Car plants need a floor-mounted six-axis robot arm that lifts battery packs, body parts and spot-welding guns between stations, in up to three shifts. People now steer these loads on hoists, which is slow and strains them. The arm works among weld spatter, coolant and wash water. A 48 mm conduit with the customer's air and signal lines must follow it from the foot to the wrist. Drives and safety circuits stand in an existing cabinet, which supplies 480 V motor power and 24 V for brakes. Anyone trapped must be able to be freed by releasing one axis at a time.

It is a middle-priced machine: purchase cost matters, but less than standing time. The maker is a machine builder who works with a foundry. Its lathe takes work up to 700 mm long, and it has no line-boring machine.

| Target | Value |
|---|---|
| Payload | 270 kg, centred 300 mm ahead of the tool face |
| Reach, first axis to wrist centre | 2.7 m |
| Ranges, axes 1 to 6 | ±170°; -65° to +80° from upright; -160° to +70° from a level forearm; ±300°; ±130°; ±360° |
| Speeds, axes 1 to 6 | 100, 90, 90, 170, 120, 190°/s |
| Repeatability | 0.1 mm |
| Floor space of the foot, with connectors | at most 1,150 x 850 mm |
| Existing floor bolts | eight M24, at (±257, ±331) and (±331, ±257) mm from axis 1 |
| Tool face | ISO 9409-1-160-11-M12 |
| Mass, with supply lines | at most 1,550 kg |
| Protection | IP67 |
| Volume | 1,000 a year |

**Design reasoning**

**What 270 kg does to each axis**

The payload weighs 2,649 N. I set the wrist centre 200 mm behind the tool face, so the load hangs 500 mm from axes 4 and 5: 2,649 x 0.5 = 1,324 Nm.

For reach, axis 2 stands 350 mm ahead of axis 1, the lower arm is 1,145 long, and the wrist lies 1,207 ahead of and 200 above the elbow, a straight line of 1,223. With the arm leaning 80°, the payload acts 1,128 + 1,223 + 500 = 2,851 mm from axis 2, which is 7.6 kNm. The links' own weight brings this to an estimated 14.3 kNm. That figure shapes the robot.

**Holding up the shoulder, and keeping a hole through the forearm**

| Choice | Option | At the brief's limits | Result |
|---|---|---|---|
| Axis 2 | Drive alone | 14,300 / 256 = 56 Nm, from a 30 Nm motor | loses |
| | Counterweight | 7,600 Nm at 1 m needs about 775 kg | breaks the mass limit |
| | Gas cylinder | light, but its force drifts with leakage and temperature | loses |
| | Spring cylinder | an estimated 160 kg, nothing to refill | chosen |
| Axis 3 | Motor low down, parallel link | 230° of travel crosses the link's dead centre | loses |
| | Motor and gearbox at the elbow | full travel | chosen |
| Wrist drives | Motors behind, nested shafts | the shafts fill the forearm's bore | loses |
| | Motors 5 and 6 in the wrist | bore stays free | chosen |

The forearm's bore matters because the 48 mm conduit and a 25 mm bundle of wrist cables need 73 mm side by side. The narrowest place is 84.

**The spring cylinder**

The rod pulls on a 235 mm crank on the lower arm; the cylinder swings on trunnions 751 mm from axis 2. With the arm upright the rod points at the axis and gives no torque. At 80° it has moved 231 mm and its lever is 233 mm.

Two nested springs give 53.9 N/mm together. Preloaded by 376 mm, they pull 20.3 kN upright and 53.9 x 607 = 32.7 kN at full stroke. That is 32.7 x 0.233 = 7.6 kNm off the drive.

The outer spring is then 344 mm long and its solid length is 9.4 x 27 = 254, so 90 mm remain. The usual recommendation for hot-coiled springs is 45, doubled for changing loads, which this just meets. A cylinder 61 mm shorter would leave 29, but coils that clash can break, and they help to hold up the arm. The cylinder's housing is therefore 652 mm long, which the lathe still takes, and the conduit's loop runs behind it.

**Torque and speed, axis by axis**

Axes 1 to 3 share a 30 Nm motor and axes 4 to 6 a 13 Nm one, so only two types need stocking.

| Axis | Static need, Nm | Drive rating, Nm | Motor x ratio, Nm | Motor speed, rpm |
|---|---|---|---|---|
| 1 | none | 5,000 | 30 x 200 = 6,000 | 3,333 |
| 2 | at least 6,710 (estimate) | 6,800 | 30 x 256 = 7,680 | 3,840 |
| 3 | at least 6,020 (estimate) | 6,400 | 30 x 240 = 7,200 | 3,600 |
| 4 | 1,324 (payload alone) | 1,324 | 13 x 107.7 = 1,400 | 3,050 |
| 5 | 1,324 (payload alone) | 1,324 | 13 x 164 = 2,130 | 3,280 |
| 6 | none, load on axis | 720 | 13 x 105 = 1,365 | 3,325 |

Axis 1 only accelerates. The stretched arm has an estimated inertia of 4,450 kg m², so 12,000 Nm peak gives 2.7 rad/s² and full speed in about 0.65 s.

Axes 1, 2, 3, 5 and 6 use bought cycloidal reducers, whose own main bearings carry the links; axis 5 adds a ball bearing in the fork's second cheek. Axis 1's is hollow. Axis 4 uses three spur stages beside the forearm shaft, because that shaft needs two widely spaced bearings anyway and must stay open. Each mesh has 0.04 mm of play, 1.1 arcminutes together at the forearm.

**Pieces, and what their making asks**

| Pieces | Material | Process |
|---|---|---|
| Base, frame, pivot bracket, lower arm, arm housing, balancer housing, forearm shaft, tilt housing, rod guide | ductile iron | sand cast, then milled or turned |
| Wrist fork, forearm extension, gear, wrist and board covers | aluminium A356 | sand cast, machined |
| Gears and pinion shafts | 16MnCr5 | turned, hobbed, carburised, seats ground; flanks of axis 4's train ground by a specialist |
| Balancer rod, pivot and eye pins, stop pin, tool flange | 42CrMo4 | turned |
| Cable tube and sleeve, piston, spring seat, caps, tilt journal, idler axles, eye spacer, end washers | C45 | turned |
| Balancer springs | spring steel | coiled, shot-peened |
| Connector box | S235 | laser cut, bent |
| Sheet brackets, connection plate, balancer cover | S355 | laser cut, bent where needed |
| Flat gaskets | NBR | die cut |
| Two circuit boards | FR4 | etched, populated |

At 1,000 a year, patterns and cores pay, and they allow closed hollow sections. The lower arm stands to one side of the forearm, so the load twists it; a closed box with 9 mm walls resists that. Castings carry 3 mm of stock on most machined faces.

The forearm would be 816 mm long in one piece. I part it into a 637 mm iron shaft and an aluminium extension, which fit the lathe. Without a line-boring machine, the housing and the fork are turned over to bore their opposite seats.

**Cables across five moving joints**

Eight cables, in a bundle 47 mm across, rise with the conduit through a 100 mm tube in axis 1. The harness is clamped on both sides of each joint and lies free between: as a twist in axes 1 and 4, a loop at axes 2 and 3, and a spiral at axis 5. Slit rubber inserts grip each cable separately, except in the small clamp at the wrist, which holds its two cables directly.

A sealed box on the frame holds the measuring board, the brake board and six release buttons, one per axis. Each plunger lies 1.5 mm below its guard collar, so leaning on the box releases nothing.

**Building and servicing it**

1. Press the cable tube into the base and build the connector box.
2. Screw reducer 1 to the frame, lower both over the tube, and fasten the carrier from below.
3. Add motor 1, gearbox 2, motor 2, the pivot bracket and the board box, then the lower arm.
4. Close the balancer under a guarded press, hang it in its bearings and pin its eye.
5. Build the upper arm and the wrist on benches, then screw them on.
6. The harness goes in along the way, clamp by clamp. Lay its last cables through the wrist's open cheek, close that, fill with oil, and add the conduit.

Motors come off with four screws each once their links are propped, the oil is drained and their plugs are pulled; motor 5 lies behind the wrist's cable cover. Before the wrist is removed, its cables come out through the open cheek.

**Verdicts, and where it is tight**

| Target | Verdict |
|---|---|
| Payload | Missed by an estimated 2% at the wrist's worst angle: the payload alone fills the 1,324 Nm rating of axes 4 and 5, and the wrist's own offset weight adds some 30 Nm. Axis 4's motor then holds 1,354 / 107.7 = 12.6 of its 13 Nm, to which friction when lifting has to be added. Both axes must be rated for 1,354 Nm, so axis 4's gears and reducer 5 have to be recalculated, and may grow. The model below doesn't have this yet, and it holds up its release. Axis 2 has at most (6,800 - 6,710) / 6,800 = 1.3% in hand. Springs 90 / 7,600 = 1.2% weak use that up, and hot-coiled ones vary more: the cylinder needs shims to set their force. The margins of axes 2, 3 and 4 rest on estimated weights and must be checked on the weighed links |
| Reach | Met narrowly: 350 + 1,128 + √(1,207² + 200²) = 2,701 mm at 80° of lean. A forearm extension 22 mm shorter would spare axis 2 at least 2,649 x 0.022 = 58 Nm, but end 21 mm short of 2,700 |
| Ranges | To be tested for cable and conduit slack. As drawn, the stops allow them: about 171° on axis 1, 133° on axis 5, and on axis 2 only an estimated 0.04° beyond -65°, or 0.2 mm at the damper. Cast faces can vary more, so the frame's rear horn must be lowered or milled. Axes 4 and 6 have no stops and rely on the controller |
| Speeds | Met by ratio if the motors are ordered for 3,840 rpm (large) and 3,325 (small) |
| Repeatability | Missed if the load changes sides: axis 4's play is then 0.16 mm at 500 mm, 0.12 of it from the last mesh, and the clearance of the pinion shafts' bearings comes on top. Axis 5's spur gears bring 0.52 / 78 / 41 x 500 = 0.08 mm of their own. Gears on fixed centres need most of this play, so the manual must have exact points approached from one side and with the same load, which is how ISO 9283 measures repeatability. Whether the arm then keeps 0.1 mm is to be tested |
| Floor space | Met: 1,019 x 753 mm with the sockets, which leaves 131 mm for their plugs |
| Floor bolts, tool face | Met: eight 30 mm holes at (416 ∓ 52) / √2 = 257 and 331 mm; eleven M12 and a 12 mm dowel hole on a 160 mm circle, round a 100 mm pilot |
| Mass | To be weighed. The budget is 1,290 kg; the links add up to an estimated 1,400, over budget and only 9.7% inside the limit. Oil and supply lines must be counted in, and castings lightened if the sum passes 1,550 |
| IP67 | To be tested. Joints have O-rings, gaskets or lip seals, but the balancer's rod has only a wiper and needs a seal; the connector box only guards sealed sockets, and drains. The bare harness needs jackets that stand spatter and coolant |
| Volume | Suits patterns and bought drives |
| Cost | Not costed; needs quotes before release |
| Three shifts | Life not worked out: reducers, gears, bearings, cables and the springs' fatigue need the buyer's work cycle |
| Freeing people | Open: each button releases one brake, but any axis except 1 can then sink under its load, so the manual must have it slung first. The buyer must confirm a 24 V 3 A feed that no stop cuts |

Other trade-offs remain. The springs reach an estimated 870 MPa, so they need high-strength bar, shot-peening and presetting. Heavy sections of the base, balancer housing and fork may hide shrinkage, so the first castings are radiographed. Seats bored from two sides depend on how well the casting is set up again, and still need a coaxiality limit.

design.py (build123d, millimetres) builds the pieces and their assembly, and ends with product, the parts list, where each made piece names the folder of its shop programs. Its other words: bodies: what moves as one, the first standing still; joins: how the copies of a body hold; joints: a tree, each at 0 in the pose drawn; loops: pins that close a linkage; couples: gears, screws, belts and cables; springs: their two ends; cables: drawn only; order: each copy with the way it comes from, and how far; show: about six seconds of the product at work; stands: false if it is held, hung or bolted down; mounted: what a wall, door or bench holds; yearly: how many are made in a year; spec: the ratings, loads, sizes and flows of such a product; drives: what moves each axis; tools: tool points with their payload; unit: two parts of one bought reducer or screw; tolerances: datums, sizes and fits that matter, by piece. Part 1 of 5:

FILE: design.py
"""Six-axis robot for 270 kg at 2.7 m, with its dress pack. It faces -x; the lower arm stands on its +y side."""

import math
from functools import cache
from typing import NamedTuple

from build123d import *


# ---------------------------------------------------------------- axes
SHOULDER_X, SHOULDER_Z = -350, 780
LOWER_ARM = 1145
ELBOW_OFFSET = 200
FOREARM = 1207
FLANGE_REACH = 200
SHOULDER = (SHOULDER_X, SHOULDER_Z)

# ---------------------------------------------------------------- shop sizes
STOCK = 3  # on the castings' machined faces
PLAY = 0.05  # off a spigot or a running shaft
GRIP = 0.04  # on a pressed shaft
TIGHT = 0.09  # the same in a milled or a large bore
SNUG = 0.02  # in a small bearing's fit, and off a motor's keyed shaft
NIP = 0.03  # off the bore of a bearing's outer ring (N7), and on a large ball bearing's journal (m5)
GASKET, GASKET_SHEET = 1, 1.2  # squeezed, and as cut
PITCH = {3: 0.5, 4: 0.7, 5: 0.8, 6: 1, 8: 1.25, 10: 1.5, 12: 1.75, 16: 2, 20: 2.5}
TAP_DRILL = {3: 2.5, 4: 3.3, 5: 4.2, 6: 5, 8: 6.8, 10: 8.5, 12: 10.2, 16: 14, 20: 17.5}
CLEARANCE = {3: 3.4, 4: 4.5, 5: 5.5, 6: 6.6, 8: 9, 10: 11, 12: 13.5, 16: 17.5, 20: 22}
HEAD = {3: (5.5, 2.5), 4: (7, 3), 5: (8.5, 4), 6: (10, 5), 8: (13, 6), 10: (16, 8), 12: (18, 10), 16: (24, 14), 20: (30, 17)}  # ISO 4762: head, key
PLUG, PLUG_PITCH, PLUG_THREAD, PLUG_SPOT = 20, 1.5, 12, 30  # ISO 9974-1: the plug's captive seal lies on a flat spot face
SPOT_DEPTH, WASHER_SPOT = 2, 32  # a spot face is sunk so far under the cast skin; its diameter under an M16's washer
CORNER_GLAND = 4  # the chamfer that squeezes an O-ring of 3 by 22%
DRILL_POINT = 0.3  # of the diameter, at 118 degrees
DOWEL, DOWEL_SUNK = 10, 10  # the diamond pin that clocks a link, and its depth in each of the two parts
GAUGE_D = 6  # a pair of reamed holes across an axis takes the pins of the gauge that sets its zero
CENTRE = ((0, 0),)


# ---------------------------------------------------------------- sketches and features
# Outlines and hole patterns lie across an axis: (y, z) across x, (x, z) across y, (x, y) across z.
def point(axis, spot, height):
    u, v = spot
    return Vector(*{"x": (height, u, v), "y": (u, height, v), "z": (u, v, height)}[axis])


def toward(way):
    """The unit vector of a way such as "-y"."""
    return point(way[1], (0, 0), 1 if way[0] == "+" else -1)


def facing(way, height, spot=(0, 0)):
    return Plane(point(way[1], spot, height), x_dir=point(way[1], (1, 0), 0), z_dir=toward(way))


def polar(radius, angle, centre=(0, 0)):
    return centre[0] + radius * math.cos(math.radians(angle)), centre[1] + radius * math.sin(math.radians(angle))


def spaced(count, first=0):
    return [first + 360 * k / count for k in range(count)]


def circle_of(diameter, angles, centre=(0, 0)):
    return [polar(diameter / 2, angle, centre) for angle in angles]


def grid(us, vs):
    return [(u, v) for u in us for v in vs]


def oblong(u0, u1, v0, v1, r):
    """The four corner wheels of a rounded rectangle."""
    return [(u0 + r, v0 + r, r), (u1 - r, v0 + r, r), (u1 - r, v1 - r, r), (u0 + r, v1 - r, r)]


def square(side, r, centre=(0, 0), turn=0):
    return [(*polar((side / 2 - r) * math.sqrt(2), angle, centre), r) for angle in spaced(4, turn + 45)]


def belt_runs(wheels, grow=0):
    """The straight runs of a belt laid anticlockwise round wheels (u, v, r); r < 0 is a hollow corner."""
    runs = []
    for (u0, v0, r0), (u1, v1, r1) in zip(wheels, [*wheels[1:], wheels[0]]):
        out = math.degrees(math.atan2(v1 - v0, u1 - u0) - math.acos((r0 - r1) / math.hypot(u1 - u0, v1 - v0)))
        runs.append((polar(r0 + grow, out, (u0, v0)), polar(r1 + grow, out, (u1, v1)), out))
    return runs


def belt(axis, wheels, height, grow=0):
    """A face of lines and arcs round the wheels, grown by so much."""
    runs, edges = belt_runs(wheels, grow), []
    for (u, v, r), (_, arrive, before), (leave, end, after) in zip(wheels, [runs[-1], *runs], runs):
        if abs(r + grow) > 1e-6:
            wrap = (after - before) % 360 if r >= 0 else -((before - after) % 360)
            edges.append(Edge.make_three_point_arc(*(point(axis, p, height) for p in (arrive, polar(r + grow, before + wrap / 2, (u, v)), leave))))
        edges.append(Edge.make_line(point(axis, leave, height), point(axis, end, height)))
    return Face(Wire(edges))


def along_belt(wheels, grow, count, first=0.5):
    """Evenly spaced spots on a belt, to a tenth."""
    rim = belt("z", wheels, 0, grow).outer_wire()
    return [(round(p.X, 1), round(p.Y, 1)) for p in (rim.position_at((k + first) / count) for k in range(count))]


def slab(axis, wheels, *levels, mode=Mode.ADD):
    """Extrudes or lofts an outline through levels, each a height or (height, grow)."""
    levels = [level if isinstance(level, tuple) else (level, 0) for level in levels]
    if len(levels) == 2 and levels[0][1] == levels[1][1]:
        return extrude(belt(axis, wheels, *levels[0]), levels[1][0] - levels[0][0], dir=toward("+" + axis), mode=mode)
    return loft([belt(axis, wheels, *level) for level in levels], ruled=True, mode=mode)


def chamfered(profile):
    """A profile's corners (r, z); a third number chamfers that corner."""
    corners = []
    for before, (r, z, *size), after in zip([profile[-1], *profile], profile, [*profile[1:], profile[0]]):
        for other in (before, after) if size else ():
            run = math.hypot(other[0] - r, other[1] - z)
            corners.append((r + (other[0] - r) * size[0] / run, z + (other[1] - z) * size[0] / run))
        corners += [] if size else [(r, z)]
    return corners


def half_section(plane, profile):
    """The face of a profile (r, z) beside the plane's z axis; a third number rounds that corner."""
    at = lambda corner: plane.from_local_coords((corner[0], 0, corner[1]))
    face = Face(Wire.make_polygon([at(corner) for corner in profile]))
    for corner in (c for c in profile if len(c) > 2):
        face = face.fillet_2d(corner[2], [min(face.vertices(), key=lambda v: (Vector(v) - at(corner)).length)])
    return face


def spun(axis, profile, spot=(0, 0), mode=Mode.ADD, arc=(0, 360)):
    """Revolves a profile (radius, height), with rounded corners, about an axis through the spot."""
    plane = Plane(point(axis, spot, 0), x_dir=point(axis, polar(1, arc[0]), 0), z_dir=toward("+" + axis))
    return revolve(half_section(plane, profile), Axis(plane.origin, toward("-y" if axis == "y" else "+" + axis)), arc[1] - arc[0], mode=mode)


def turned(profile, mode=Mode.ADD):
    """Revolves a lathe profile, with chamfered corners, about z."""
    return spun("z", chamfered(profile), mode=mode)


def ring(inner, outer, z0, z1, edge=0):
    """The profile of a tube or, with inner = 0, a bar, by its diameters."""
    corner = lambda d, z: (d / 2, z, edge) if edge and d else (d / 2, z)
    return [corner(inner, z0), corner(outer, z0), corner(outer, z1), corner(inner, z1)]


def posts(axis, spots, d, start, end, d_end=None, mode=Mode.ADD):
    """Round bosses from one height to another."""
    profile = [(0, start), (d / 2, start), ((d_end or d) / 2, end), (0, end)]
    add([Solid.revolve(half_section(p := facing("+" + axis, 0, spot), profile), 360, Axis(p.origin, p.z_dir)) for spot in spots], mode=mode)


def round_off(part, axis, end, radius):
    """Fillets the rim of the face at one end (0 or -1) of an axis."""
    fillet(part.faces().sort_by({"x": Axis.X, "y": Axis.Y, "z": Axis.Z}[axis])[end].outer_wire().edges(), radius)


class Holes(NamedTuple):
    """Drilled holes in the face that looks one way. kind: clear, tap, port (for a plug) or ream; a blind hole ends in the drill's point."""
    way: str
    face: float
    spots: list
    d: float
    depth: float
    kind: str = "clear"
    blind: bool = False
    over: float = 0  # metal above the face
    spot: float = 0  # diameter of the spot face that takes this metal off

    @property
    def pitch(self):
        return {"tap": PITCH.get(self.d), "port": PLUG_PITCH}.get(self.kind, 0)

    @property
    def drill(self):
        return {"clear": self.d, "tap": TAP_DRILL.get(self.d), "port": self.d - PLUG_PITCH, "ream": self.d - (0.1 if self.d <= 13 else 0.5)}[self.kind]

    @property
    def drilled(self):
        return self.depth + self.blind * (2 if self.kind == "ream" else 3 * self.pitch)

    def profile(self):
        r, core, step = self.d / 2, self.drill / 2, self.drilled if self.kind == "ream" else self.depth
        end = [(core, -step), (core, -self.drilled), (0, -self.drilled - DRILL_POINT * self.drill)] if self.blind else [(0, -step)]
        mouth = [(self.spot / 2, self.over), (self.spot / 2, 0), (r, 0)] if self.spot else [(r, self.over)]
        return list(dict.fromkeys([(0, self.over), *mouth, (r, -step), *end]))


def clear(way, face, spots, screw, depth, over=0):
    return Holes(way, face, spots, CLEARANCE[screw], depth, over=over)


def tapped(way, face, spots, screw, depth, blind=True, over=0):
    return Holes(way, face, spots, screw, depth, "tap", blind, over)


def spot_faced(holes, d):
    """The same holes, with their mouths in a flat that is sunk into the cast face."""
    return holes._replace(face=holes.face - SPOT_DEPTH * (1 if holes.way[0] == "+" else -1), depth=holes.depth - SPOT_DEPTH * (not holes.blind), over=SPOT_DEPTH, spot=d)


def port(way, face, spots, wall=None, spot=PLUG_SPOT):
    """The thread of a plug: blind, or through a wall. It has no spot face where the face is milled anyway, or where nothing lies behind the plug."""
    holes = Holes(way, face, spots, PLUG, wall or PLUG_THREAD + 3, "port", not wall)
    return spot_faced(holes, spot) if spot else holes


def long_port(way, face, spots, length):
    """The thread of a plug, and the passage behind it."""
    return [port(way, face, spots), Holes(way, face, spots, 12, length, blind=True)]


def reamed(way, face, spots, d, depth, blind=True):
    return Holes(way, face, spots, d, depth, "ream", blind)


def dowel_holes(way, face, spots, d=DOWEL):
    return reamed(way, face, spots, d, DOWEL_SUNK + 0.5)


def gauge_hole(way, face, spot):
    return Holes(way, face, [spot], GAUGE_D, GAUGE_D, "ream", True, over=2)


class Seat(NamedTuple):
    """A milled round face or bore, whose floor looks one way. cored: the diameter that is open before, at the wall and at the floor."""
    way: str
    floor: float
    d: float
    height: float
    spots: list = CENTRE
    cored: tuple = (0, 0)
    lead: float = None  # chamfer at the mouth of a fit

    def profile(self):
        mouth = [(self.d / 2, self.height - self.lead), (self.d / 2 + self.lead, self.height)] if self.lead else [(self.d / 2, self.height)]
        return [(0, 0), (self.d / 2, 0), *mouth, (0, self.height)]


def faced(way, face, d, spots=CENTRE, cored=0, height=STOCK):
    return Seat(way, face, d, height, spots, (cored, cored))


def bored(way, face, d, depth, spots=CENTRE, shoulder=None, solid=False, lead=1):
    """A bore that fits, with a lead-in; shoulder: the cored diameter behind it."""
    wall = 0 if solid else round(d) - 2 * STOCK
    return Seat(way, face - depth * (1 if way[0] == "+" else -1), d, depth, spots, (wall, wall if shoulder is None else shoulder), lead)


def bearing_bore(way, face, bearing, depth, spots=CENTRE, **cored):
    return bored(way, face, bearing[1] - NIP, depth, spots, **cored)


class Flat(NamedTuple):
    """A milled flat inside an outline; width: that of its rim, if the middle is open."""
    way: str
    floor: float
    wheels: list
    width: float = 0
    height: float = STOCK


class Groove(NamedTuple):
    """A milled groove for an O-ring, so far inside an outline."""
    way: str
    face: float
    wheels: list
    inset: float
    width: float = 3
    depth: float = 2


def on(feature):
    """The places of a feature's spots, with z out of the face."""
    return [facing(feature.way, feature[1], spot).location for spot in feature.spots]


def machine(features):
    """Cuts seats, flats and holes out of the part being built."""
    tools = []
    for feature in features:
        if isinstance(feature, Flat):
            tools.append(Solid.extrude(belt(feature.way[1], feature.wheels, feature.floor), toward(feature.way) * feature.height))
        elif isinstance(feature, Groove):
            outer, inner = (belt(feature.way[1], feature.wheels, feature.face, side * feature.width / 2 - feature.inset) for side in (1, -1))
            tools.append(Solid.extrude(Face(outer.outer_wire(), [inner.outer_wire()]), toward(feature.way) * -feature.depth))
        else:
            tool = Solid.revolve(half_section(Plane.XY, feature.profile()), 360, Axis.Z)
            tools += [tool.moved(place) for place in on(feature)]
    if tools:
        add(tools, mode=Mode.SUBTRACT)


def machined(body, room, features):
    """A casting: its body less its cored room, then machined."""
    with BuildPart() as piece:
        add(body)
        add(room, mode=Mode.SUBTRACT)
        machine(features)
    return piece.part


class Fold(NamedTuple):
    """Sheet that lies to the left of a path across an axis, bent at each corner with an inner radius of so many thicknesses."""
    axis: str
    path: list
    thickness: float
    start: float
    end: float
    bend: float = 1


def folded(fold):
    axis, path, thickness, start, end, bend = fold
    heading = [math.degrees(math.atan2(b[1] - a[1], b[0] - a[0])) for a, b in zip(path, path[1:])]
    turns = [(b - a + 180) % 360 - 180 for a, b in zip(heading, heading[1:])]
    radii = [(bend + 1) * thickness if turn > 0 else -bend * thickness for turn in turns]
    centres = [polar(r / math.cos(math.radians(turn / 2)), way + turn / 2 + 90, corner) for corner, way, turn, r in zip(path[1:], heading, turns, radii)]
    near = [(*path[0], 0), *((*c, r) for c, r in zip(centres, radii)), (*path[-1], 0)]
    far = [(*polar(thickness, heading[0] + 90, path[0]), 0), *((*c, thickness - r) for c, r in zip(centres, radii)), (*polar(thickness, heading[-1] + 90, path[-1]), 0)]
    slab(axis, near + far[::-1], start, end)


class Gear(NamedTuple):
    """Involute spur teeth, 20 degrees, between two heights; one tooth stands on +x."""
    module: float
    teeth: int
    start: float
    end: float
    backlash: float = 0.1  # off each tooth

    @property
    def pitch(self):
        return self.module * self.teeth / 2

    @property
    def tip(self):
        return self.pitch + self.module

    @property
    def root(self):
        return self.pitch - 1.25 * self.module


def toothed_rim(gear):
    base, root = gear.pitch * math.cos(math.radians(20)), gear.root
    involute = lambda r: math.degrees(math.tan(a := math.acos(min(base / r, 1))) - a)
    half = lambda r: math.degrees((math.pi * gear.module / 2 - gear.backlash) / (2 * gear.pitch)) + involute(gear.pitch) - involute(r)
    low, top, edges = max(base, root), gear.tip, []
    for middle, following in zip(spaced(gear.teeth), spaced(gear.teeth, 360 / gear.teeth)):
        at = lambda r, side, tooth=middle: Vector(*polar(r, tooth + side * half(r)), gear.start)
        for side in (-1, 1):
            edges.append(Edge.make_three_point_arc(*(at(r, side) for r in (low, (low + top) / 2, top))))
            edges += [Edge.make_line(at(root, side), at(low, side))] if low > root else []
        edges += [Edge.make_line(at(top, -1), at(top, 1)), Edge.make_line(at(root, 1), at(root, -1, following))]
    extrude(Face(Wire(edges), [Wire.make_circle(root - 1, Plane.XY.offset(gear.start))]), gear.end - gear.start, dir=(0, 0, 1))


KEYS = {19: (6, 6, 3.5, 2.8), 25: (8, 7, 4, 3.3), 35: (10, 8, 5, 3.3)}  # DIN 6885, by shaft: width, height, depth in shaft and hub


def keyway(shaft, start, end):
    width, _, _, depth = KEYS[shaft]
    slab("z", oblong(0, shaft / 2 + depth, -width / 2, width / 2, 0), start, end, mode=Mode.SUBTRACT)


def key_outline(shaft, start, end):
    r = KEYS[shaft][0] / 2
    return [(0, start + r, r), (0, end - r, r)]


def key_on(shaft, start, end):
    """A key as it stands on a bought shaft."""
    _, height, sunk, _ = KEYS[shaft]
    slab("x", key_outline(shaft, start, end), (shaft / 2 - sunk, -PLAY / 2), (shaft / 2 - sunk + height, -PLAY / 2))


# ---------------------------------------------------------------- servo motors: flange on z = 0, shaft along +z
class Motor(NamedTuple):
    name: str
    side: float
    corner: float  # diameter over the corners
    flange: float
    length: float
    cover: float
    pilot: float
    screw: int
    circle: float
    shaft: int
    stub: float
    end_screw: int
    cover_screw: int
    lead: float  # its power cable's diameter
    grams: int
    stator: float  # diameters of the laminations and of the magnets
    rotor: float

    def holes(self, centre=(0, 0), turn=0):
        return circle_of(self.circle, spaced(4, turn + 45), centre)

    @property
    def flange_holes(self):
        return clear("-z", -self.flange, self.holes(), self.screw, self.flange)

    @property
    def end_hole(self):
        """DIN 332 DR, for the screw that holds the gear."""
        return tapped("+z", self.stub, CENTRE, self.end_screw, 2 * self.end_screw + 4)

    @property
    def seal(self):
        return self.pilot + 8, 3

    @property
    def shaft_seal(self):
        """DIN 3760 A on the shaft's shoulder, with its lip toward the gearbox's oil"""
        return self.shaft + 6, self.shaft + 21, 7

    @property
    def lugs(self):
        return circle_of(self.side - 12, spaced(4, 45))

    @property
    def lug_threads(self):
        return tapped("-z", -self.length, self.lugs, self.cover_screw, 2.5 * self.cover_screw)

    @property
    def cover_holes(self):
        return clear("-z", -self.length - GASKET - COVER_LUG, self.lugs, self.cover_screw, COVER_LUG)


class Connector(NamedTuple):
    """A crimp plug, whose keyed shroud goes over a socket on the back of the motor's brake, and latches. Its cable comes in at the side."""
    name: str
    length: float
    width: float
    spot: tuple
    grams: int


HEAVY_D, LIGHT_D, SIGNAL_D = 13, 9, 6  # the cables
LARGE = Motor("AC servo motor 176, 30 Nm 22 A, peak 75 Nm, with shaft seal, 24 V brake, resolver and thermistor", 176, 228, 18, 212, 38, 114, 12, 200, 35, 60, 12, 5, HEAVY_D, 27000, 164, 114)
SMALL = Motor("AC servo motor 130, 13 Nm 10 A, peak 33 Nm, with shaft seal, 24 V brake, resolver and thermistor", 130, 164, 14, 210, 28, 95, 8, 145, 19, 53, 6, 4, LIGHT_D, 12500, 110, 65)
MOTOR_PILOT, MOTOR_SHOULDER = 4, 6
LARGE_THREAD, LARGE_WALL, SMALL_THREAD, SMALL_WALL = 15, 27, 13, 23  # the blind holes of a motor's screws, and the wall that keeps them out of the oil
# Heights inside a motor
FRONT_BEARING, STATOR, REAR_BEARING, BRAKE, RESOLVER = (-20, -4), (-140, -22), (-158, -142), (-186, -162), (-208, -190)
END_WINDING = 8  # of coils that are wound on single teeth
STACK = STATOR[0] + END_WINDING, STATOR[1] - END_WINDING
# Power and signals have a connector each, beside the resolver under the motor's cover. Their cables lie in a slit seal, which slides into a notch of the case;
# the cover's screws squeeze it on to their jackets, and each screen is clamped to the case behind it
LEAD_Y, LEAD_Z, INLET_W, INLET_FLOOR, INLET_PROUD, COVER_LUG = 12, -198, 46, -187, 0.5, 7
SOCKET_H, SHROUD_H, SHROUD_WALL, LATCH_W, LATCH_Z, BARB = 14, 22, 2, 5, 4, 0.5
CONNECTORS = {"Large motor power": Connector("2 x 2 poles at 11 pitch for 6 mm2, 600 V 60 A", 28, 28, (50, LEAD_Y), 40),
              "Small motor power": Connector("2 x 2 poles at 5.7 pitch for 1.5 mm2, 600 V 26 A", 18, 18, (40, LEAD_Y), 10),
              **dict.fromkeys(("Large motor signal", "Small motor signal"), Connector("2 x 5 poles at 3 pitch, 250 V 5 A", 20, 12, (41, -LEAD_Y), 4))}


def o_ring_groove(seal, face, side):
    """In a face that looks up (side 1) or down."""
    bore, cord = seal
    turned(ring(bore - 0.3 * cord, bore + 2.3 * cord, face, face - side * 0.8 * cord), Mode.SUBTRACT)


def inlet_block(m, mode):
    """The cable seal, with the tongue that holds it in its notch."""
    half = m.side / 2
    for grow, start, end in ((0, half - (15 if mode == Mode.SUBTRACT else 11), half + 4), (2, half - 7, half - 3)):
        y, z = INLET_W / 2 - 8, INLET_FLOOR - 8
        slab("x", [(-y - 8 - grow, -m.length - INLET_PROUD, 0), (y + 8 + grow, -m.length - INLET_PROUD, 0), (y, z, 8 + grow), (-y, z, 8 + grow)], start, end, mode=mode)


def make_motor_case(m):
    half, flat = m.side / 2, 0.3 * m.side
    with BuildPart() as case:
        slab("z", square(m.side, 0), -m.length, 0)
        posts("z", CENTRE, m.corner, -m.length, 0, mode=Mode.INTERSECT)
        with PolarLocations(0, 4):
            add(Solid.extrude(belt("z", [(flat, half, 0), (flat, half - 3, 0), (flat + 7, half - 3, 0), (flat + 7, half - 10, 0), (half - 10, flat + 7, 0), (half - 3, flat + 7, 0),
                                         (half - 3, flat, 0), (half, flat, 0), (half, half, 0)], -m.length), (0, 0, m.length - m.flange)), mode=Mode.SUBTRACT)
        posts("z", m.holes(), HEAD[m.screw][0] + 6, -m.length, -m.flange, mode=Mode.SUBTRACT)
        for seam in (-m.flange - 1.5, BRAKE[1] - 12):  # where the end shields meet the stator's shell
            extrude(belt("z", square(m.side + 2, 0), seam) - belt("z", square(m.side - 3, 0), seam), 1.5, dir=(0, 0, 1), mode=Mode.SUBTRACT)
        turned([(0, 0), (m.pilot / 2 - PLAY / 2, 0), (m.pilot / 2 - PLAY / 2, MOTOR_PILOT, 0.5), (0, MOTOR_PILOT)])
        room, seat, hole = m.stator / 2, m.shaft + 4, m.shaft / 2 + 3.5
        rear = math.hypot(*m.lugs[0]) - m.cover_screw  # the brake's room leaves a wall round the cover's screws
        turned([(0, MOTOR_PILOT), (hole, MOTOR_PILOT), (hole, FRONT_BEARING[1]), (seat, FRONT_BEARING[1]), (seat, FRONT_BEARING[0]), (room, FRONT_BEARING[0]), (room, REAR_BEARING[1]),
                (seat, REAR_BEARING[1]), (seat, REAR_BEARING[0]), (hole, REAR_BEARING[0]), (hole, BRAKE[1]), (rear, BRAKE[1]), (rear, -m.length), (0, -m.length)], Mode.SUBTRACT)
        turned(ring(0, m.shaft_seal[1], MOTOR_PILOT - m.shaft_seal[2], MOTOR_PILOT), Mode.SUBTRACT)
        inlet_block(m, Mode.SUBTRACT)
        machine([m.flange_holes, m.lug_threads])
        o_ring_groove(m.seal, 0, 1)
    return case.part


def make_motor_cover(m):
    r, back, top = m.side / 2, -m.length - GASKET, -m.length - m.cover
    with BuildPart() as cover:
        spun("z", [(r - 5, back), (r, back), (r - 1, back - 0.4 * m.cover, 8), (0.66 * r, top), (0, top), (0, top + 4), (0.64 * r, top + 4), (r - 5, back - 0.35 * m.cover)])
        head = HEAD[m.cover_screw][0]
        posts("z", m.lugs, head + 8, back - 0.6 * m.cover, back)
        posts("z", m.lugs, head + 3, top, m.cover_holes.face, mode=Mode.SUBTRACT)
        machine([m.cover_holes])
    return cover.part


def make_motor_gasket(m):
    with BuildPart() as piece:
        turned(ring(m.side - 12, m.side, 0, GASKET_SHEET))
        posts("z", m.lugs, HEAD[m.cover_screw][0] + 3, 0, GASKET_SHEET)
        machine([clear("+z", GASKET_SHEET, m.lugs, m.cover_screw, GASKET_SHEET)])
    return piece.part


def make_motor_inlet(m):
    with BuildPart() as seal:
        inlet_block(m, Mode.ADD)
        for y, d in ((LEAD_Y, m.lead), (-LEAD_Y, SIGNAL_D)):
            posts("x", [(y, LEAD_Z)], d, 0, m.side, mode=Mode.SUBTRACT)
            slab("x", [(y, LEAD_Z, 0.1), (y, -m.length - 1, 0.1)], 0, m.side, mode=Mode.SUBTRACT)
    return seal.part


def keyed(c):
    """The outline of a socket, with one corner cut off."""
    u, v = c.length / 2 - SHROUD_WALL - 0.5, c.width / 2 - SHROUD_WALL - 0.5
    return [(-u, -v, 0.5), (u - 2, -v, 0.5), (u, 2 - v, 0.5), (u, v, 0.5), (-u, v, 0.5)]


def make_motor_socket(c):
    """It stands on z = 0."""
    side = c.width / 2 - SHROUD_WALL
    with BuildPart() as socket:
        slab("z", keyed(c), 0, SOCKET_H)
        slab("x", [(side, LATCH_Z, 0), (side + BARB + 0.1, LATCH_Z, 0), (side, LATCH_Z + 2, 0)], 1 - LATCH_W / 2, LATCH_W / 2 - 1)
    return socket.part


def make_motor_plug(c):
    with BuildPart() as plug:
        slab("z", oblong(-c.length / 2, c.length / 2, -c.width / 2, c.width / 2, 2), 1, 1 + SHROUD_H)
        slab("z", keyed(c), (1, 0.6), (2, 0.1), (SOCKET_H, 0.1), mode=Mode.SUBTRACT)
        for x in (-LATCH_W / 2 - 1, LATCH_W / 2 + 1):  # the latch's arm, and its eye
            slab("y", [(x, 0, 0.4), (x, SOCKET_H - 1, 0.4)], 0, c.width, mode=Mode.SUBTRACT)
        slab("y", oblong(0.8 - LATCH_W / 2, LATCH_W / 2 - 0.8, LATCH_Z - 0.05, LATCH_Z + 2.5, 0), 0, c.width, mode=Mode.SUBTRACT)
    return plug.part


def make_motor_rotor(m):
    r, seat, magnets = m.shaft / 2, (m.shaft - SNUG) / 2, m.rotor / 2
    with BuildPart() as rotor:
        turned([(0, RESOLVER[0]), (r - PLAY, RESOLVER[0]), (r - PLAY, STATOR[0]), (magnets, STACK[0]), (magnets, STACK[1]), (r, STATOR[1]),
                (r, FRONT_BEARING[1] + 0.5), (r + 3, FRONT_BEARING[1] + 0.5), (r + 3, MOTOR_SHOULDER), (seat, MOTOR_SHOULDER), (seat, m.stub, 1), (0, m.stub)])
        key_on(m.shaft, m.stub - 26, m.stub - 2)
        machine([m.end_hole])
    return rotor.part


def make_motor_stator(m):
    outer, bore = m.stator / 2, m.rotor / 2 + 1
    with BuildPart() as stator:
        spun("z", [(bore, STACK[0]), (bore + 3, STACK[0]), (bore + 3, STATOR[0], 5), (outer - 4, STATOR[0], 5), (outer - 4, STACK[0]), (outer, STACK[0]),
                   (outer, STACK[1]), (outer - 4, STACK[1]), (outer - 4, STATOR[1], 5), (bore + 3, STATOR[1], 5), (bore + 3, STACK[1]), (bore, STACK[1])])
    return stator.part


def make_motor_bearing(m):
    return lathe_piece(ring(m.shaft + PLAY, 2 * m.shaft + 8, *FRONT_BEARING, 1))


def make_motor_brake(m):
    r, hub = m.side / 2 - 14, m.shaft / 2 + 0.5
    return lathe_piece([(hub, BRAKE[0]), (r, BRAKE[0]), (r, BRAKE[0] + 4), (r - 6, BRAKE[0] + 4), (r - 6, BRAKE[0] + 10), (r, BRAKE[0] + 10), (r, BRAKE[1]), (hub, BRAKE[1])])


def make_motor_resolver(m):
    return lathe_piece([(m.shaft / 2 + 0.5, RESOLVER[0]), (28, RESOLVER[0], 2), (28, RESOLVER[1]), (30, RESOLVER[1]), (30, BRAKE[0]), (m.shaft / 2 + 0.5, BRAKE[0])])


def lathe_piece(profile, features=()):
    with BuildPart() as piece:
        turned(profile)
        machine(features)
    return piece.part


# ---------------------------------------------------------------- cycloidal reducers: output face on z = 0, motor toward -z
class Reducer(NamedTuple):
    name: str
    ratio: int
    length: float
    body: float
    flange: float
    flange_at: tuple
    case_screw: int
    case_circle: float
    case_angles: list
    carrier: float
    out_screw: int
    out_circle: float
    out_angles: list
    spigot: float
    sun: float  # the input gear's diameter
    grams: int
    hollow: float = 0
    through: bool = False  # the carrier is held by screws that pass through it
    dowels: list = ()  # in the carrier's face

    def case_holes(self, centre=(0, 0)):
        return circle_of(self.case_circle, self.case_angles, centre)

    def out_holes(self, centre=(0, 0)):
        return circle_of(self.out_circle, self.out_angles, centre)

    @property
    def flange_holes(self):
        back, front = self.flange_at
        spots = circle_of(self.case_circle, [-angle for angle in FROM_BELOW_1]) if self.hollow else self.case_holes()
        return clear(*(("-z", back) if self.through else ("+z", front)), spots, self.case_screw, front - back)

    @property
    def carrier_holes(self):
        return clear("-z", THROUGH_SEAT, self.out_holes(), self.out_screw, -THROUGH_SEAT)

    def z(self, *shares):
        return [-round(share * self.length) for share in shares]

    @property
    def races(self):
        """The main bearings' radii, and the pin ring's."""
        inner, outer = (self.out_circle + self.out_screw) / 2 + (8 if self.through else 3), self.body / 2 - 6
        return inner, outer, (inner + outer) / 2

    @property
    def cranks(self):
        return round((self.sun / 2 + self.races[0]) / 2)

    @property
    def seal(self):
        """The O-ring under the case: its size, its face, and the side that this looks to."""
        size = (self.case_circle - 32, 3) if self.hollow else (self.body + 2, 2 if self.case_screw < 12 else 2.5)
        return (size, self.flange_at[1], 1) if self.through else (size, self.flange_at[0], -1)


SPIGOT = 6
# They are of the RV type, with their own main bearings and output seal, and are built to the robot maker's order.
# Their cranks, discs and centre gear are drawn without teeth, and go with the carrier instead of turning on their own
REDUCER_1 = Reducer("hollow cycloidal reducer 440 x 138, 200:1, peak 12,250 Nm", 200, 138, 380, 440, (-138, -83), 16, 406, spaced(24, 7.5), 340, 16, 280, spaced(18, 10), 200, 150, 108000, 120, dowels=[(-140, 0)])
REDUCER_2 = Reducer("cycloidal reducer 430 x 150, 256:1, peak 17,500 Nm", 256, 150, 360, 430, (-87, -57), 16, 398, spaced(32, 360 / 64), 310, 16, 256, spaced(24, 7.5), 200, 50, 102000, dowels=[(-112, 0)])
REDUCER_3 = Reducer("cycloidal reducer 326 x 128, 240:1, peak 12,250 Nm", 240, 128, 276, 326, (-89, -64), 12, 304, spaced(24, 7.5), 236, 16, 190, spaced(18, 10), 140, 50, 48000, dowels=[(-82, 0)])
REDUCER_5 = Reducer("cycloidal reducer 222 x 80, 41:1, peak 3,060 Nm", 41, 80, 184, 222, (-67, -47), 8, 206, spaced(16, 11.25), 150, 10, 110, [a + b for a in spaced(3, 60) for b in (-20, 0, 20)], 60, 32, 14000,
                    through=True, dowels=circle_of(116, (0, 115, 245)))  # its screws carry 3,600 Nm by friction, and its three pins 1,600 more
REDUCER_6 = Reducer("cycloidal reducer 204 x 70, 105:1, peak 1,960 Nm", 105, 70, 166, 204, (-42, -22), 8, 188, spaced(16, 11.25), 144, 10, 124, spaced(12, 15), 80, 30, 9300, dowels=[(-50, 0)])
# Of the 24 screws of reducer 1, those that the frame's deck leaves open come from above, and the others from below.
FROM_ABOVE_1 = [REDUCER_1.case_angles[k] for k in (16, 17, 22, *range(1, 8), 10)]
FROM_BELOW_1 = [angle for angle in REDUCER_1.case_angles if angle not in FROM_ABOVE_1]
MAIN_BEARINGS, DISCS, HOLD_FLANGE, SPUR_GEARS = ((0.3, 0.16), (0.78, 0.64)), ((0.46, 0.32), (0.62, 0.48)), (0.82, 0.64), (0.95, 0.85)  # shares of the length
THROUGH_SEAT, INPUT_D = -55, 50
CARRIER_SEALS = {REDUCER_1.name: ((220, 3), 0, 1), REDUCER_5.name: ((136, 2), 0, 1)}  # where oil reaches the carrier's face
INPUT_BEARING_5, PILOT_BEARING_5 = (20, 42, 12), (15, 32, 9)
OIL_DRAIN = (20, 78)


def reducer_threads(r, part):
    if part == "case":
        return [tapped("-z", -r.length, circle_of(r.case_circle, [-angle for angle in FROM_ABOVE_1]), r.case_screw, 38)] if r.hollow else []
    return [] if r.through else [tapped("+z", 0, r.out_holes(), r.out_screw, 1.75 * r.out_screw)]


def carrier_posts(r):
    radius, size = (r.out_circle / 2, 11) if r.through else (r.cranks + 0.08 * r.races[0] * (not r.hollow), 0.13 * r.races[0])
    return [[(*polar(radius, middle + side), size) for side in (-20, 20)] for middle in spaced(3, 60)]


def make_reducer_case(r):
    (_, outer, pins), (back, front), body = r.races, r.flange_at, r.body / 2 - PLAY / 2
    rim = r.flange / 2 - PLAY / 2
    outside = [(rim, back, 1), (rim, front, 1), (body, front), (body, -13, 1)] if r.hollow else [(body, 2 - r.length, 1), (body, back), (rim, back, 0.5), (rim, front, 0.5), (body, front), (body, -8, 1)]
    (first, seal), (_, second) = r.z(*MAIN_BEARINGS[0]), r.z(*MAIN_BEARINGS[1])
    with BuildPart() as case:
        turned([(outer, outside[0][1]), *outside, (r.carrier / 2 + 0.3, outside[-1][1]), (r.carrier / 2 + 0.3, seal), (outer, seal), (outer, first), (pins, first), (pins, second), (outer, second)])
        machine([*reducer_threads(r, "case"), r.flange_holes])
        o_ring_groove(*r.seal)
    return case.part


def make_reducer_carrier(r):
    inner, bore = r.races[0], r.hollow / 2
    (first, seal), (back, second) = r.z(*MAIN_BEARINGS[0]), r.z(*HOLD_FLANGE)
    with BuildPart() as carrier:
        turned([(bore, first), (inner, first), (inner, seal + 0.5), (r.carrier / 2, seal + 0.5), (r.carrier / 2, 0, 1), (r.spigot / 2 - PLAY / 2, 0), (r.spigot / 2 - PLAY / 2, SPIGOT - 1, 0.5), (bore, SPIGOT - 1)])
        turned(ring(INPUT_BEARING_5[1] if r.through else r.hollow or r.sun + 2, 2 * inner, back, second))
        for wheels in carrier_posts(r):
            slab("z", wheels, second, first)
        posts("z", circle_of(2 * r.cranks, spaced(3)), 0.2 * inner, back, first + 8, mode=Mode.SUBTRACT)
        machine(reducer_threads(r, "carrier") or [r.carrier_holes, Seat("-z", THROUGH_SEAT, 17, r.length, r.out_holes())])
        machine([dowel_holes("+z", 0, r.dowels)])
        if r.name in CARRIER_SEALS:
            o_ring_groove(*CARRIER_SEALS[r.name])
        if r.hollow:
            posts("z", [(OIL_DRAIN[0], -OIL_DRAIN[1])], 12, first, SPIGOT, mode=Mode.SUBTRACT)
        if r.through:
            posts("z", CENTRE, PILOT_BEARING_5[1], first, first + PILOT_BEARING_5[2] + 1, mode=Mode.SUBTRACT)
    return carrier.part


def make_reducer_disc(r):
    """A cycloid disc, drawn to the roots of its lobes."""
    heights = r.z(*DISCS[0])
    with BuildPart() as disc:
        turned(ring(r.hollow + 4 if r.hollow else r.sun + 2, 2 * r.races[2] - 1, *heights))
        for wheels in carrier_posts(r):
            slab("z", wheels, (heights[0], 2), (heights[1], 2), mode=Mode.SUBTRACT)
        posts("z", circle_of(2 * r.cranks, spaced(3)), 0.3 * r.races[0], *heights, mode=Mode.SUBTRACT)
    return disc.part


def make_reducer_crank(r):
    """A crankshaft with its roller bearings and its spur gear, drawn to the roots of the teeth."""
    inner, gear = r.races[0], min(r.cranks - r.sun / 2 - 0.5, r.races[1] - r.cranks - 2)
    with BuildPart() as crank:
        posts("z", CENTRE, 0.2 * inner, *r.z(SPUR_GEARS[0]), r.z(MAIN_BEARINGS[0][0])[0] + 8)
        posts("z", CENTRE, 0.3 * inner, *r.z(DISCS[1][0], DISCS[0][1]))
        posts("z", CENTRE, 2 * gear, *r.z(*SPUR_GEARS))
    return crank.part


def make_reducer_bearing(r):
    return lathe_piece(ring(2 * r.races[0] + PLAY, 2 * r.races[1], *r.z(*MAIN_BEARINGS[0]), 1))


def make_centre_gear(r, offset):
    """It leads from a motor beside the axis to the cranks, and is drawn to the roots of its teeth."""
    wheel, start = offset - INPUT_D / 2 - 0.5, r.z(HOLD_FLANGE[0])[0]
    return lathe_piece([(r.hollow / 2, start), (r.sun / 2, start), (r.sun / 2, -r.length - 12), (wheel, -r.length - 12, 1), (wheel, -r.length - 32, 1), (r.hollow / 2, -r.length - 32)])


INPUT_WEB = 5


def make_input_gear(motor, d, length):
    """It slides over the motor's key, and a screw draws it against the shaft's end; in the motor's coordinates."""
    head, hole, seat = HEAD[motor.end_screw][0] / 2 + 1, CLEARANCE[motor.end_screw] / 2, motor.stub + INPUT_WEB
    with BuildPart() as gear:
        turned([(motor.shaft / 2, 10, 0.5), (d / 2, 10, 1), (d / 2, length, 1), (head, length), (head, seat), (hole, seat), (hole, motor.stub), (motor.shaft / 2, motor.stub)])
        keyway(motor.shaft, 10, motor.stub)
    return gear.part


# ---------------------------------------------------------------- standard parts
def with_socket(profile, key, depth):
    """A screw or plug, with a hexagon socket in its top."""
    with BuildPart() as screw:
        turned(profile)
        with BuildSketch(Plane.XY.offset(profile[-1][1])):
            RegularPolygon(key / 2, 6, major_radius=False)
        extrude(amount=-depth, mode=Mode.SUBTRACT)
    return screw.part


def make_screw(size, length):
    head, key = HEAD[size]
    return with_socket([(0, -length), (size / 2, -length, min(0.6, 0.12 * size)), (size / 2, 0), (head / 2, 0), (head / 2, size, 0.09 * size), (0, size)], key, 0.55 * size)


SUNK_HEAD, SUNK_LENGTH = 13.44, 16  # ISO 10642 M6


def make_countersunk_screw():
    return with_socket([(0, -SUNK_LENGTH), (3, -SUNK_LENGTH, 0.6), (3, 3 - SUNK_HEAD / 2), (SUNK_HEAD / 2, 0), (0, 0)], 4, 2.5)


def make_oil_plug():
    return with_socket([(0, -PLUG_THREAD), (PLUG / 2, -PLUG_THREAD, 1), (PLUG / 2, 0), (13.5, 0), (13.5, 5, 1), (0, 5)], 10, 8)


SHIM, WASHERS = (150, 180, 2), {10: (10.5, 20, 2), 12: (13, 24, 2.5), 16: (17, 30, 3)}
TOOTHED_WASHER, SHEET_WASHER = (8.4, 15, 0.8), (6.4, 11, 0.7)  # drawn flat, without their teeth


def make_washer(bore, outside, thickness):
    return lathe_piece(ring(bore, outside, 0, thickness))


LUG_T, LUG_BARREL, LUG_L = 1, 7, 24


def make_earth_lug():
    with BuildPart() as lug:
        slab("z", [(0, 0, 7), (12, 0, 3)], 0, LUG_T)
        spun("x", ring(LUG_BARREL - 2, LUG_BARREL, 12, LUG_L), (0, LUG_BARREL / 2))
        posts("z", CENTRE, 8.4, 0, LUG_T, mode=Mode.SUBTRACT)
    return lug.part


NIPPLE_THREAD = 6


def make_grease_nipple():
    with BuildPart() as nipple:
        spun("z", [(0, -NIPPLE_THREAD), (4, -NIPPLE_THREAD), (4, 4), (2.4, 5), (2.4, 7), (3.25, 8.5), (2, 11), (0, 11)])
        with BuildSketch():
            RegularPolygon(4.5, 6, major_radius=False)
        extrude(amount=3)
    return nipple.part


def make_nut(size, flats, height):
    with BuildPart() as nut:
        with BuildSketch():
            RegularPolygon(flats / 2, 6, major_radius=False)
            Circle(size / 2, mode=Mode.SUBTRACT)
        extrude(amount=height)
    return nut.part


def make_dowel(d, length):
    return lathe_piece(ring(0, d, 0, length, d / 10))


SHANK_GRIP = 0.03  # s6


def make_diamond_pin(d, length, shank):
    """Above its round shank it keeps two lands, so that it locates along y and gives along x"""
    pressed, sliding = (d + SHANK_GRIP) / 2, (d - SNUG) / 2
    with BuildPart() as pin:
        turned([(0, 0), (pressed, 0, d / 10), (pressed, shank), (sliding, shank), (sliding, length, d / 10), (0, length)])
        with BuildSketch(Plane.XY.offset(shank)):
            Circle(d)
            Polygon((0.4 * d, 0), (0, 0.8 * d), (-0.4 * d, 0), (0, -0.8 * d), mode=Mode.SUBTRACT)
        extrude(amount=length - shank, mode=Mode.SUBTRACT)
    return pin.part


def make_inner_ring(bore, outside, width):
    return lathe_piece(ring(bore, bore + 0.32 * (outside - bore), 0, width, 0.3))


def make_outer_ring(bore, outside, width):
    """With its rolling elements, which lie a little under its faces."""
    race = 0.16 * (outside - bore)
    inner, outer, land = bore / 2 + race + 0.03, outside / 2, outside / 2 - race
    return lathe_piece([(inner, 0.5), (land, 0.5), (land, 0), (outer, 0, 0.3), (outer, width, 0.3), (land, width), (land, width - 0.5), (inner, width - 0.5)])


def make_lip_seal(shaft, outside, width):
    r, o = shaft / 2, outside / 2
    return lathe_piece([(r + 1.5, 0), (o, 0, 0.5), (o, width, 0.5), (o - 2, width), (o - 2, 2), (r + 3, 2), (r + 3, width - 2), (r + 1, width - 2), (r, width - 3), (r, width - 4), (r + 1.5, width - 5.5)])


def make_o_ring(bore, cord):
    with BuildPart() as seal:
        Torus((bore + cord) / 2, cord / 2)
    return seal.part


DAMPER_D, DAMPER_H, DAMPER_STUD = 40, 24, 14


def make_damper():
    with BuildPart() as damper:
        spun("z", [(0, -DAMPER_STUD), (5, -DAMPER_STUD), (5, 0), (DAMPER_D / 2, 0), (DAMPER_D / 2, 3), (DAMPER_D / 2 - 2, DAMPER_H, 5), (0, DAMPER_H)])
    return damper.part


class Holder(NamedTuple):
    """A hose holder: its foot stands on z = 0, and the hose runs along x."""
    bore: float
    outside: float
    width: float
    height: float
    screws: float

    def holes(self, centre, turn=0):
        return circle_of(self.screws, (turn, turn + 180), centre)

    @property
    def foot_holes(self):
        return clear("+z", HOLDER_FOOT, self.holes((0, 0)), 6, HOLDER_FOOT)


HOLDER, WIDE_HOLDER, HOLDER_FOOT = Holder(52, 72, 22, 40, 42), Holder(68, 100, 30, 72, 52), 6


def make_holder(h):
    with BuildPart() as holder:
        slab("z", oblong(-h.screws / 2 - 9, h.screws / 2 + 9, -14, 14, 6), 0, HOLDER_FOOT)
        spun("x", [(h.bore / 2, -h.width / 2, 2), (h.outside / 2, -h.width / 2, 3), (h.outside / 2, h.width / 2, 3), (h.bore / 2, h.width / 2, 2)], (0, h.height))
        slab("x", oblong(-14, 14, 2, h.height - h.bore / 2 - 2, 0), -h.width / 2 + 1, h.width / 2 - 1)
        for side in (-1, 1):  # hinge and latch
            slab("x", square(14, 4, (side * (h.outside / 2 + 1), h.height)), -h.width / 2 + 3, h.width / 2 - 3)
        machine([h.foot_holes])
    return holder.part


class Bundle(NamedTuple):
    """Cables, by slot and diameter, that lie on a circle; slot 7 is the middle."""
    radius: float
    cables: dict

    def spot(self, slot):
        slots = [k for k in self.cables if k != 7]
        return polar(self.radius, 360 * (sum(slots) / 7 + slots.index(slot) + (1 - len(slots)) / 2) / len(slots)) if slot in slots else (0, 0)

    @property
    def holes(self):
        return [(self.spot(slot), d) for slot, d in self.cables.items()]


# Slots 0 and 1 take the power of motors 1 and 2 in the base, and the signals of motors 3 and 4 in the arm; 5 and 6 the brake and bus cables, then the signals of motors 5 and 6
BASE_BUNDLE = Bundle(17, dict(enumerate((HEAVY_D, HEAVY_D, LIGHT_D, LIGHT_D, LIGHT_D, SIGNAL_D, SIGNAL_D, HEAVY_D))))
ARM_BUNDLE = Bundle(13, BASE_BUNDLE.cables | {0: SIGNAL_D, 1: SIGNAL_D})
NOSE_BUNDLE, FOREARM_BUNDLE, WRIST_BUNDLE, JOURNAL_BUNDLE = (Bundle(radius, {slot: ARM_BUNDLE.cables[slot] for slot in slots}) for radius, slots in ((10, range(1, 7)), (8, range(3, 7)), (3.75, (4, 6)), (5.5, (4, 6))))


class Clamp(NamedTuple):
    """A DIN 3015 block clamp: it stands on z = 0, and its two screws squeeze a rubber insert on to the cables that run along x. Its halves and cover plate are drawn as one"""
    bore: float
    length: float
    height: float
    screws: float
    insert: str = None
    from_behind: bool = False  # the screws come through the wall into a tapped cover plate

    def holes(self, centre=(0, 0), turn=0):
        return circle_of(self.screws, (turn + 90, turn + 270), centre)

    @property
    def screw_holes(self):
        return clear("+z", self.height - CLAMP_PLATE * self.from_behind, self.holes(), 6, self.height - CLAMP_PLATE * self.from_behind)

    @property
    def threads(self):
        return tapped("+z", self.height, self.holes(), 6, CLAMP_PLATE, False)


CLAMP_W, CLAMP_PLATE = 30, 8
INSERTS = {"Base insert": (52, BASE_BUNDLE), "Arm insert": (40, ARM_BUNDLE), "Forearm insert": (30, FOREARM_BUNDLE)}  # the clamp's bore, and the cables
CLAMPS = {"Base clamp": Clamp(52, 86, 66, 66, "Base insert"), "Riser clamp": Clamp(52, 86, 70, 66, "Base insert", True), "Harness clamp": Clamp(40, 71, 58, 52, "Arm insert"),
          "Arm clamp": Clamp(40, 71, 58, 52, "Arm insert", True), "Forearm clamp": Clamp(30, 59, 42, 40, "Forearm insert"), "Tilt clamp": Clamp(15, 42, 28, 26)}


def make_clamp(name):
    c = CLAMPS[name]
    with BuildPart() as clamp:
        slab("z", oblong(-CLAMP_W / 2, CLAMP_W / 2, -c.length / 2, c.length / 2, 4), 0, c.height)
        spun("x", [(0, -CLAMP_W / 2), (c.bore / 2 + 1, -CLAMP_W / 2), (c.bore / 2, 2 - CLAMP_W / 2), (c.bore / 2, CLAMP_W / 2 - 2), (c.bore / 2 + 1, CLAMP_W / 2), (0, CLAMP_W / 2)], (0, c.height / 2), Mode.SUBTRACT)
        machine([c.screw_holes, *[c.threads] * c.from_behind])
    return clamp.part


def make_bung(hole, depth, spots, lip=2):
    """A rubber plug, slit to each cable's hole (spot, diameter). It is larger than its own hole, which squeezes it on to the cables."""
    r = hole / 2 + 1
    with BuildPart() as bung:
        turned([(0, -depth), (r, -depth, 2), (r, 0), *([(r + lip, 0), (r + lip, 3, 1), (0, 3)] if lip else [(0, 0)])])
        for (u, v), d in spots:
            posts("z", [(u, v)], d, -depth, 3, mode=Mode.SUBTRACT)
            slab("z", [(u, v, 0.1), (*polar(r + 3, math.degrees(math.atan2(v, u))), 0.1)], -depth, 3, mode=Mode.SUBTRACT)
    return bung.part


def make_insert(name):
    bore, bundle = INSERTS[name]
    return make_bung(bore, CLAMP_W, bundle.holes, lip=0)


# ---------------------------------------------------------------- base
FOOT_TIP, FOOT_NOSE, FOOT_HALF, FOOT_H, SOLE = 505, 27, 127, 34, 4  # along and across a diagonal
FOOT_BOLT, FOOT_BOLT_D, FOOT_SPOT = (416, 52), 30, 50
FOOT_GUIDE, FOOT_JACK = (450, 20), (484, -13)
NECK_R, NECK_TOP, NECK_BORE = 239, 263, 226
BASE_SHELL = [(0, SOLE), (346, SOLE), (345, 14), (340, 16), (335, 108, 10), (272, 148, 10), (266, 176, 6), (246, 184, 10), (NECK_R, NECK_TOP + STOCK), (0, NECK_TOP + STOCK)]
RIB_ANGLES = [side * angle for side in (-1, 1) for angle in range(25, 161, 15)]
DECK_UNDER, DECK_TOP = 120, 152
TUBE_D, TUBE_BORE, TUBE_TOP, TUBE_COLLAR, TUBE_SEAT = 110, 100, 372, 128, 141
WELL_FLOOR, WELL_UNDER = 146, 124
BOX_FRONT, BOX_REAR, BOX_HALF, BOX_TOP, BOX_BOTTOM, BOX_SHEET = 384, 643, 298, 200, 10, 2
BOX_WALL, EARTH = 345, (150, 140)
BOX_SLANT = 120  # x - |y| on the slanted faces
PANEL_X, PANEL_HALF, PANEL_FLANGE = 620, 295, 30
LID_FRONT = 348
LID_SCREWS = grid([368], (-131, 131)), grid([PANEL_X - 15], (-245, 245))
SIDE_SCREWS = grid((-232, 232), (55, 155))
PANEL_SCREWS = grid((-274, 274), (55, 155))
SCOOP_X, SCOOP_PLUG_Z = -258, 164


def on_feet(*spots):
    """Spots (along, across) of one foot, mirrored to all four."""
    return [(sx * (a + t) / math.sqrt(2), sy * (a - t) / math.sqrt(2)) for sx, sy in grid((-1, 1), (-1, 1)) for a, t in ((a, -t) for a, t in spots)]

FOOT_BOLTS = on_feet(FOOT_BOLT, (FOOT_BOLT[0], -FOOT_BOLT[1]))


def foot_outline(angle, inner=270):
    side = FOOT_TIP + FOOT_NOSE - FOOT_HALF
    corners = [(inner + 8, 8 - FOOT_HALF), (side - 3, 8 - FOOT_HALF), (FOOT_TIP - 8, 3 - FOOT_NOSE), (FOOT_TIP - 8, FOOT_NOSE - 3), (side - 3, FOOT_HALF - 8), (inner + 8, FOOT_HALF - 8)]
    return [(*polar(t, angle + 90, polar(a, angle)), 8) for a, t in corners]


def scoop(grow):
    """The recess at the front. Its plug opens the dry well, where a leak of reducer 1 would show."""
    with BuildPart() as recess:
        loft([belt("z", oblong(-380, front + grow, -half - grow, half + grow, 12 + grow), z - grow * (z < 150)) for z, front, half in ((24, -338, 72), (108, SCOOP_X - 2, 74), (190, SCOOP_X, 76))], ruled=True)
    return recess.part


@cache
def base_rib():
    with BuildPart() as rib:
        slab("z", oblong(244, 318, -24, 24, 14), 116, (171, -8))
        round_off(rib, "z", -1, 4)
    return rib.part


def base_foot(sides):
    """A foot along +x, with a gusset on those sides."""
    with BuildPart() as foot:
        slab("z", foot_outline(0), SOLE, (FOOT_H, -1.5))
        slab("z", foot_outline(0, 330), (-STOCK, -3), (SOLE, -2))
        for middle in (side * (FOOT_HALF - 16) for side in sides):
            slab("z", oblong(290, 398, middle - 13, middle + 13, 6), FOOT_H - 4, (125, -3))
        split(bisect_by=Plane((392, 0, 86), z_dir=(0.3, 0, 1)), keep=Keep.BOTTOM)
    return foot.part


@cache
def base_body():
    with BuildPart() as base:
        spun("z", BASE_SHELL)
        add(scoop(0), mode=Mode.SUBTRACT)
        posts("x", BASE_PLUG.spots, 36, SCOOP_X + 4, BASE_PLUG.face - SPOT_DEPTH, 32)
        tail = lambda front, out: [(front, BOX_SLANT - front - out, 0), (BOX_FRONT, BOX_SLANT - BOX_FRONT - out, 0), (BOX_FRONT, BOX_FRONT - BOX_SLANT + out, 0), (front, front - BOX_SLANT + out, 0)]
        loft([belt("z", tail(262, 6), SOLE), belt("z", tail(334, 0), BOX_TOP)], ruled=True)
        slab("z", oblong(282, 345, -24, 24, 8), (112, 3.5), 222)  # the stop of axis 1
        add([base_foot(sides).rotate(Axis.Z, angle) for angle, sides in ((45, [1]), (135, [-1, 1]), (225, [-1, 1]), (315, [-1]))])
        add([base_rib().rotate(Axis.Z, angle) for angle in RIB_ANGLES])
    return base.part


@cache
def base_room():
    """Under the deck, the well of the reducer, and the tunnel to the rear box."""
    with BuildPart() as room:
        spun("z", [(0, -STOCK), (331, -STOCK), (325, 102, 10), (274, 133, 20), (228, WELL_UNDER), (176, WELL_UNDER), (168, DECK_UNDER - STOCK), (0, DECK_UNDER - STOCK)])
        add(scoop(11), mode=Mode.SUBTRACT)
        for angle in (45, 90, 135, 225, 270, 315):
            slab("z", [(*polar(radius, angle), 7) for radius in (190, 340)], 75, (140, 2), mode=Mode.SUBTRACT)
        spigot, bore = REDUCER_1.spigot / 2 - STOCK, TUBE_D / 2 - STOCK
        spun("z", [(0, 100), (bore, 100), (bore, DECK_TOP - SPIGOT + STOCK), (spigot, DECK_TOP - SPIGOT + STOCK), (spigot, DECK_TOP + STOCK), (170, DECK_TOP + STOCK), (176, WELL_FLOOR),
                   (NECK_BORE - 2, WELL_FLOOR, 6), (NECK_BORE, NECK_TOP + STOCK), (0, NECK_TOP + STOCK)])
        slab("x", oblong(-160, 160, 22, 104, 15), 250, BOX_FRONT)
        slab("x", oblong(-200, 200, 22, 184, 15), BOX_WALL, BOX_FRONT)
    return room.part


BASE_DRAINS = Holes("+z", WELL_FLOOR, circle_of(400, (20, 200)), 11, WELL_FLOOR - WELL_UNDER + 1)
BASE_UNDERSIDE = [*(Flat("-z", 0, foot_outline(angle, 326)) for angle in spaced(4, 45)), faced("-z", DECK_UNDER, 340, cored=TUBE_D - 2 * STOCK)]
BASE_TOPSIDE = [faced("+z", NECK_TOP, 2 * NECK_R + 4, cored=2 * NECK_BORE - 2), faced("+z", DECK_TOP, 350, cored=REDUCER_1.spigot - 2 * STOCK),
                bored("+z", DECK_TOP, REDUCER_1.spigot, SPIGOT, shoulder=TUBE_D - 2 * STOCK), faced("+z", TUBE_SEAT, TUBE_COLLAR + 2, cored=TUBE_D - 2 * STOCK, height=DECK_TOP - SPIGOT - TUBE_SEAT),
                bored("+z", TUBE_SEAT, TUBE_D, TUBE_SEAT - DECK_UNDER + 1, lead=CORNER_GLAND)]
BASE_CARRIER_HOLES = clear("-z", DECK_UNDER, REDUCER_1.out_holes(), REDUCER_1.out_screw, DECK_TOP - DECK_UNDER)
BASE_PLUG = port("-x", SCOOP_X - 4, [(0, SCOOP_PLUG_Z)], 38, 35)
BASE_OIL_PORT = port("-z", DECK_UNDER, [OIL_DRAIN], DECK_TOP - SPIGOT - DECK_UNDER, spot=0)  # a hose leads from it to a valve in the rear panel
BASE_DOWEL = dowel_holes("+z", DECK_TOP, REDUCER_1.dowels)
FOOT_HOLES = spot_faced(Holes("+z", FOOT_H, FOOT_BOLTS, FOOT_BOLT_D, FOOT_H), FOOT_SPOT)
BASE_HOLES = [BASE_CARRIER_HOLES, BASE_DOWEL, BASE_PLUG, BASE_OIL_PORT, tapped("+x", BOX_WALL, [EARTH], 8, 14), gauge_hole("+y", NECK_R + 1, (0, NECK_TOP - 12)),
              reamed("+z", FOOT_H, on_feet(FOOT_GUIDE), 20, FOOT_H, False),
              tapped("+z", FOOT_H, on_feet(FOOT_JACK), 16, FOOT_H, False), tapped("+z", BOX_TOP, LID_SCREWS[0], 6, 16, False), tapped("+x", BOX_FRONT, SIDE_SCREWS, 6, 13)]


def make_base():
    return machined(base_body(), base_room(), [BASE_DRAINS, FOOT_HOLES, *BASE_UNDERSIDE, *BASE_TOPSIDE, *BASE_HOLES])


ELBOW_DROP, ELBOW_REACH, DRAIN_HOSE_D = 28, 36, 16


def make_drain_elbow():
    """Its stud points to -z, and its hose tail along x."""
    with BuildPart() as elbow:
        turned([(0, -PLUG_THREAD), (PLUG / 2, -PLUG_THREAD, 1), (PLUG / 2, 0), (13.5, 0), (13.5, 5, 1), (11, 5), (11, ELBOW_DROP + 10, 2), (0, ELBOW_DROP + 10)])
        posts("x", [(0, ELBOW_DROP)], DRAIN_HOSE_D + 2, 0, ELBOW_REACH)
        posts("z", CENTRE, 10, -PLUG_THREAD, ELBOW_DROP + 6, mode=Mode.SUBTRACT)
        posts("x", [(0, ELBOW_DROP)], 9, 0, ELBOW_REACH, mode=Mode.SUBTRACT)
    return elbow.part


# Its collar lies on an O-ring, captive under the spigot of reducer 1. The seals' land is ground and hard chromed.
TUBE_COLLAR_TOP, TUBE_LAND = DECK_TOP - SPIGOT + 0.8, 334
CABLE_TUBE = [(TUBE_BORE / 2, DECK_UNDER, 1), ((TUBE_D + TIGHT) / 2, DECK_UNDER, 1), ((TUBE_D + TIGHT) / 2, TUBE_SEAT), (TUBE_COLLAR / 2, TUBE_SEAT, 0.5), (TUBE_COLLAR / 2, TUBE_COLLAR_TOP, 0.5),
              (TUBE_D / 2 + 1, TUBE_COLLAR_TOP), (TUBE_D / 2 + 1, TUBE_LAND), (TUBE_D / 2, TUBE_LAND), (TUBE_D / 2, TUBE_TOP, 2), (TUBE_BORE / 2, TUBE_TOP, 1)]
V_RING = [(TUBE_D / 2 - 1.5, 3), (TUBE_D / 2 + 3, 3), (TUBE_D / 2 + 7, 0), (TUBE_D / 2 + 8, 0), (TUBE_D / 2 + 3.5, 4.5), (TUBE_D / 2 + 7, 4.5), (TUBE_D / 2 + 6, 9), (TUBE_D / 2 - 1.5, 9)]  # stretched on to the tube, it roofs the gap over the lip seal


def make_cable_tube():
    return lathe_piece(CABLE_TUBE)


BOX_MIDDLE = (BOX_TOP + BOX_BOTTOM) / 2
CLINCH_D, CLINCH_SHANK, CLINCH_H = 11, 8.7, 4
SIDE_TAB = PANEL_X - BOX_SHEET
SIDE_FOLD = Fold("z", [(BOX_FRONT, -216), (BOX_FRONT, BOX_SLANT - BOX_FRONT), (BOX_HALF + BOX_SLANT, -BOX_HALF), (SIDE_TAB, -BOX_HALF), (SIDE_TAB, -258)], BOX_SHEET, BOX_BOTTOM - BOX_MIDDLE, BOX_TOP - BOX_MIDDLE)
PANEL_FOLD = Fold("y", [(BOX_FRONT + BOX_SHEET + 1, BOX_BOTTOM), (PANEL_X, BOX_BOTTOM), (PANEL_X, BOX_TOP), (PANEL_X - PANEL_FLANGE, BOX_TOP)], BOX_SHEET, -PANEL_HALF, PANEL_HALF)
SIDE_HOLES = clear("+x", BOX_FRONT + BOX_SHEET, [(y, z - BOX_MIDDLE) for y, z in SIDE_SCREWS if y < 0], 6, BOX_SHEET)
SIDE_NUTS = Holes("-x", PANEL_X - 2 * BOX_SHEET, [(y, z - BOX_MIDDLE) for y, z in PANEL_SCREWS if y < 0], CLINCH_SHANK, BOX_SHEET)
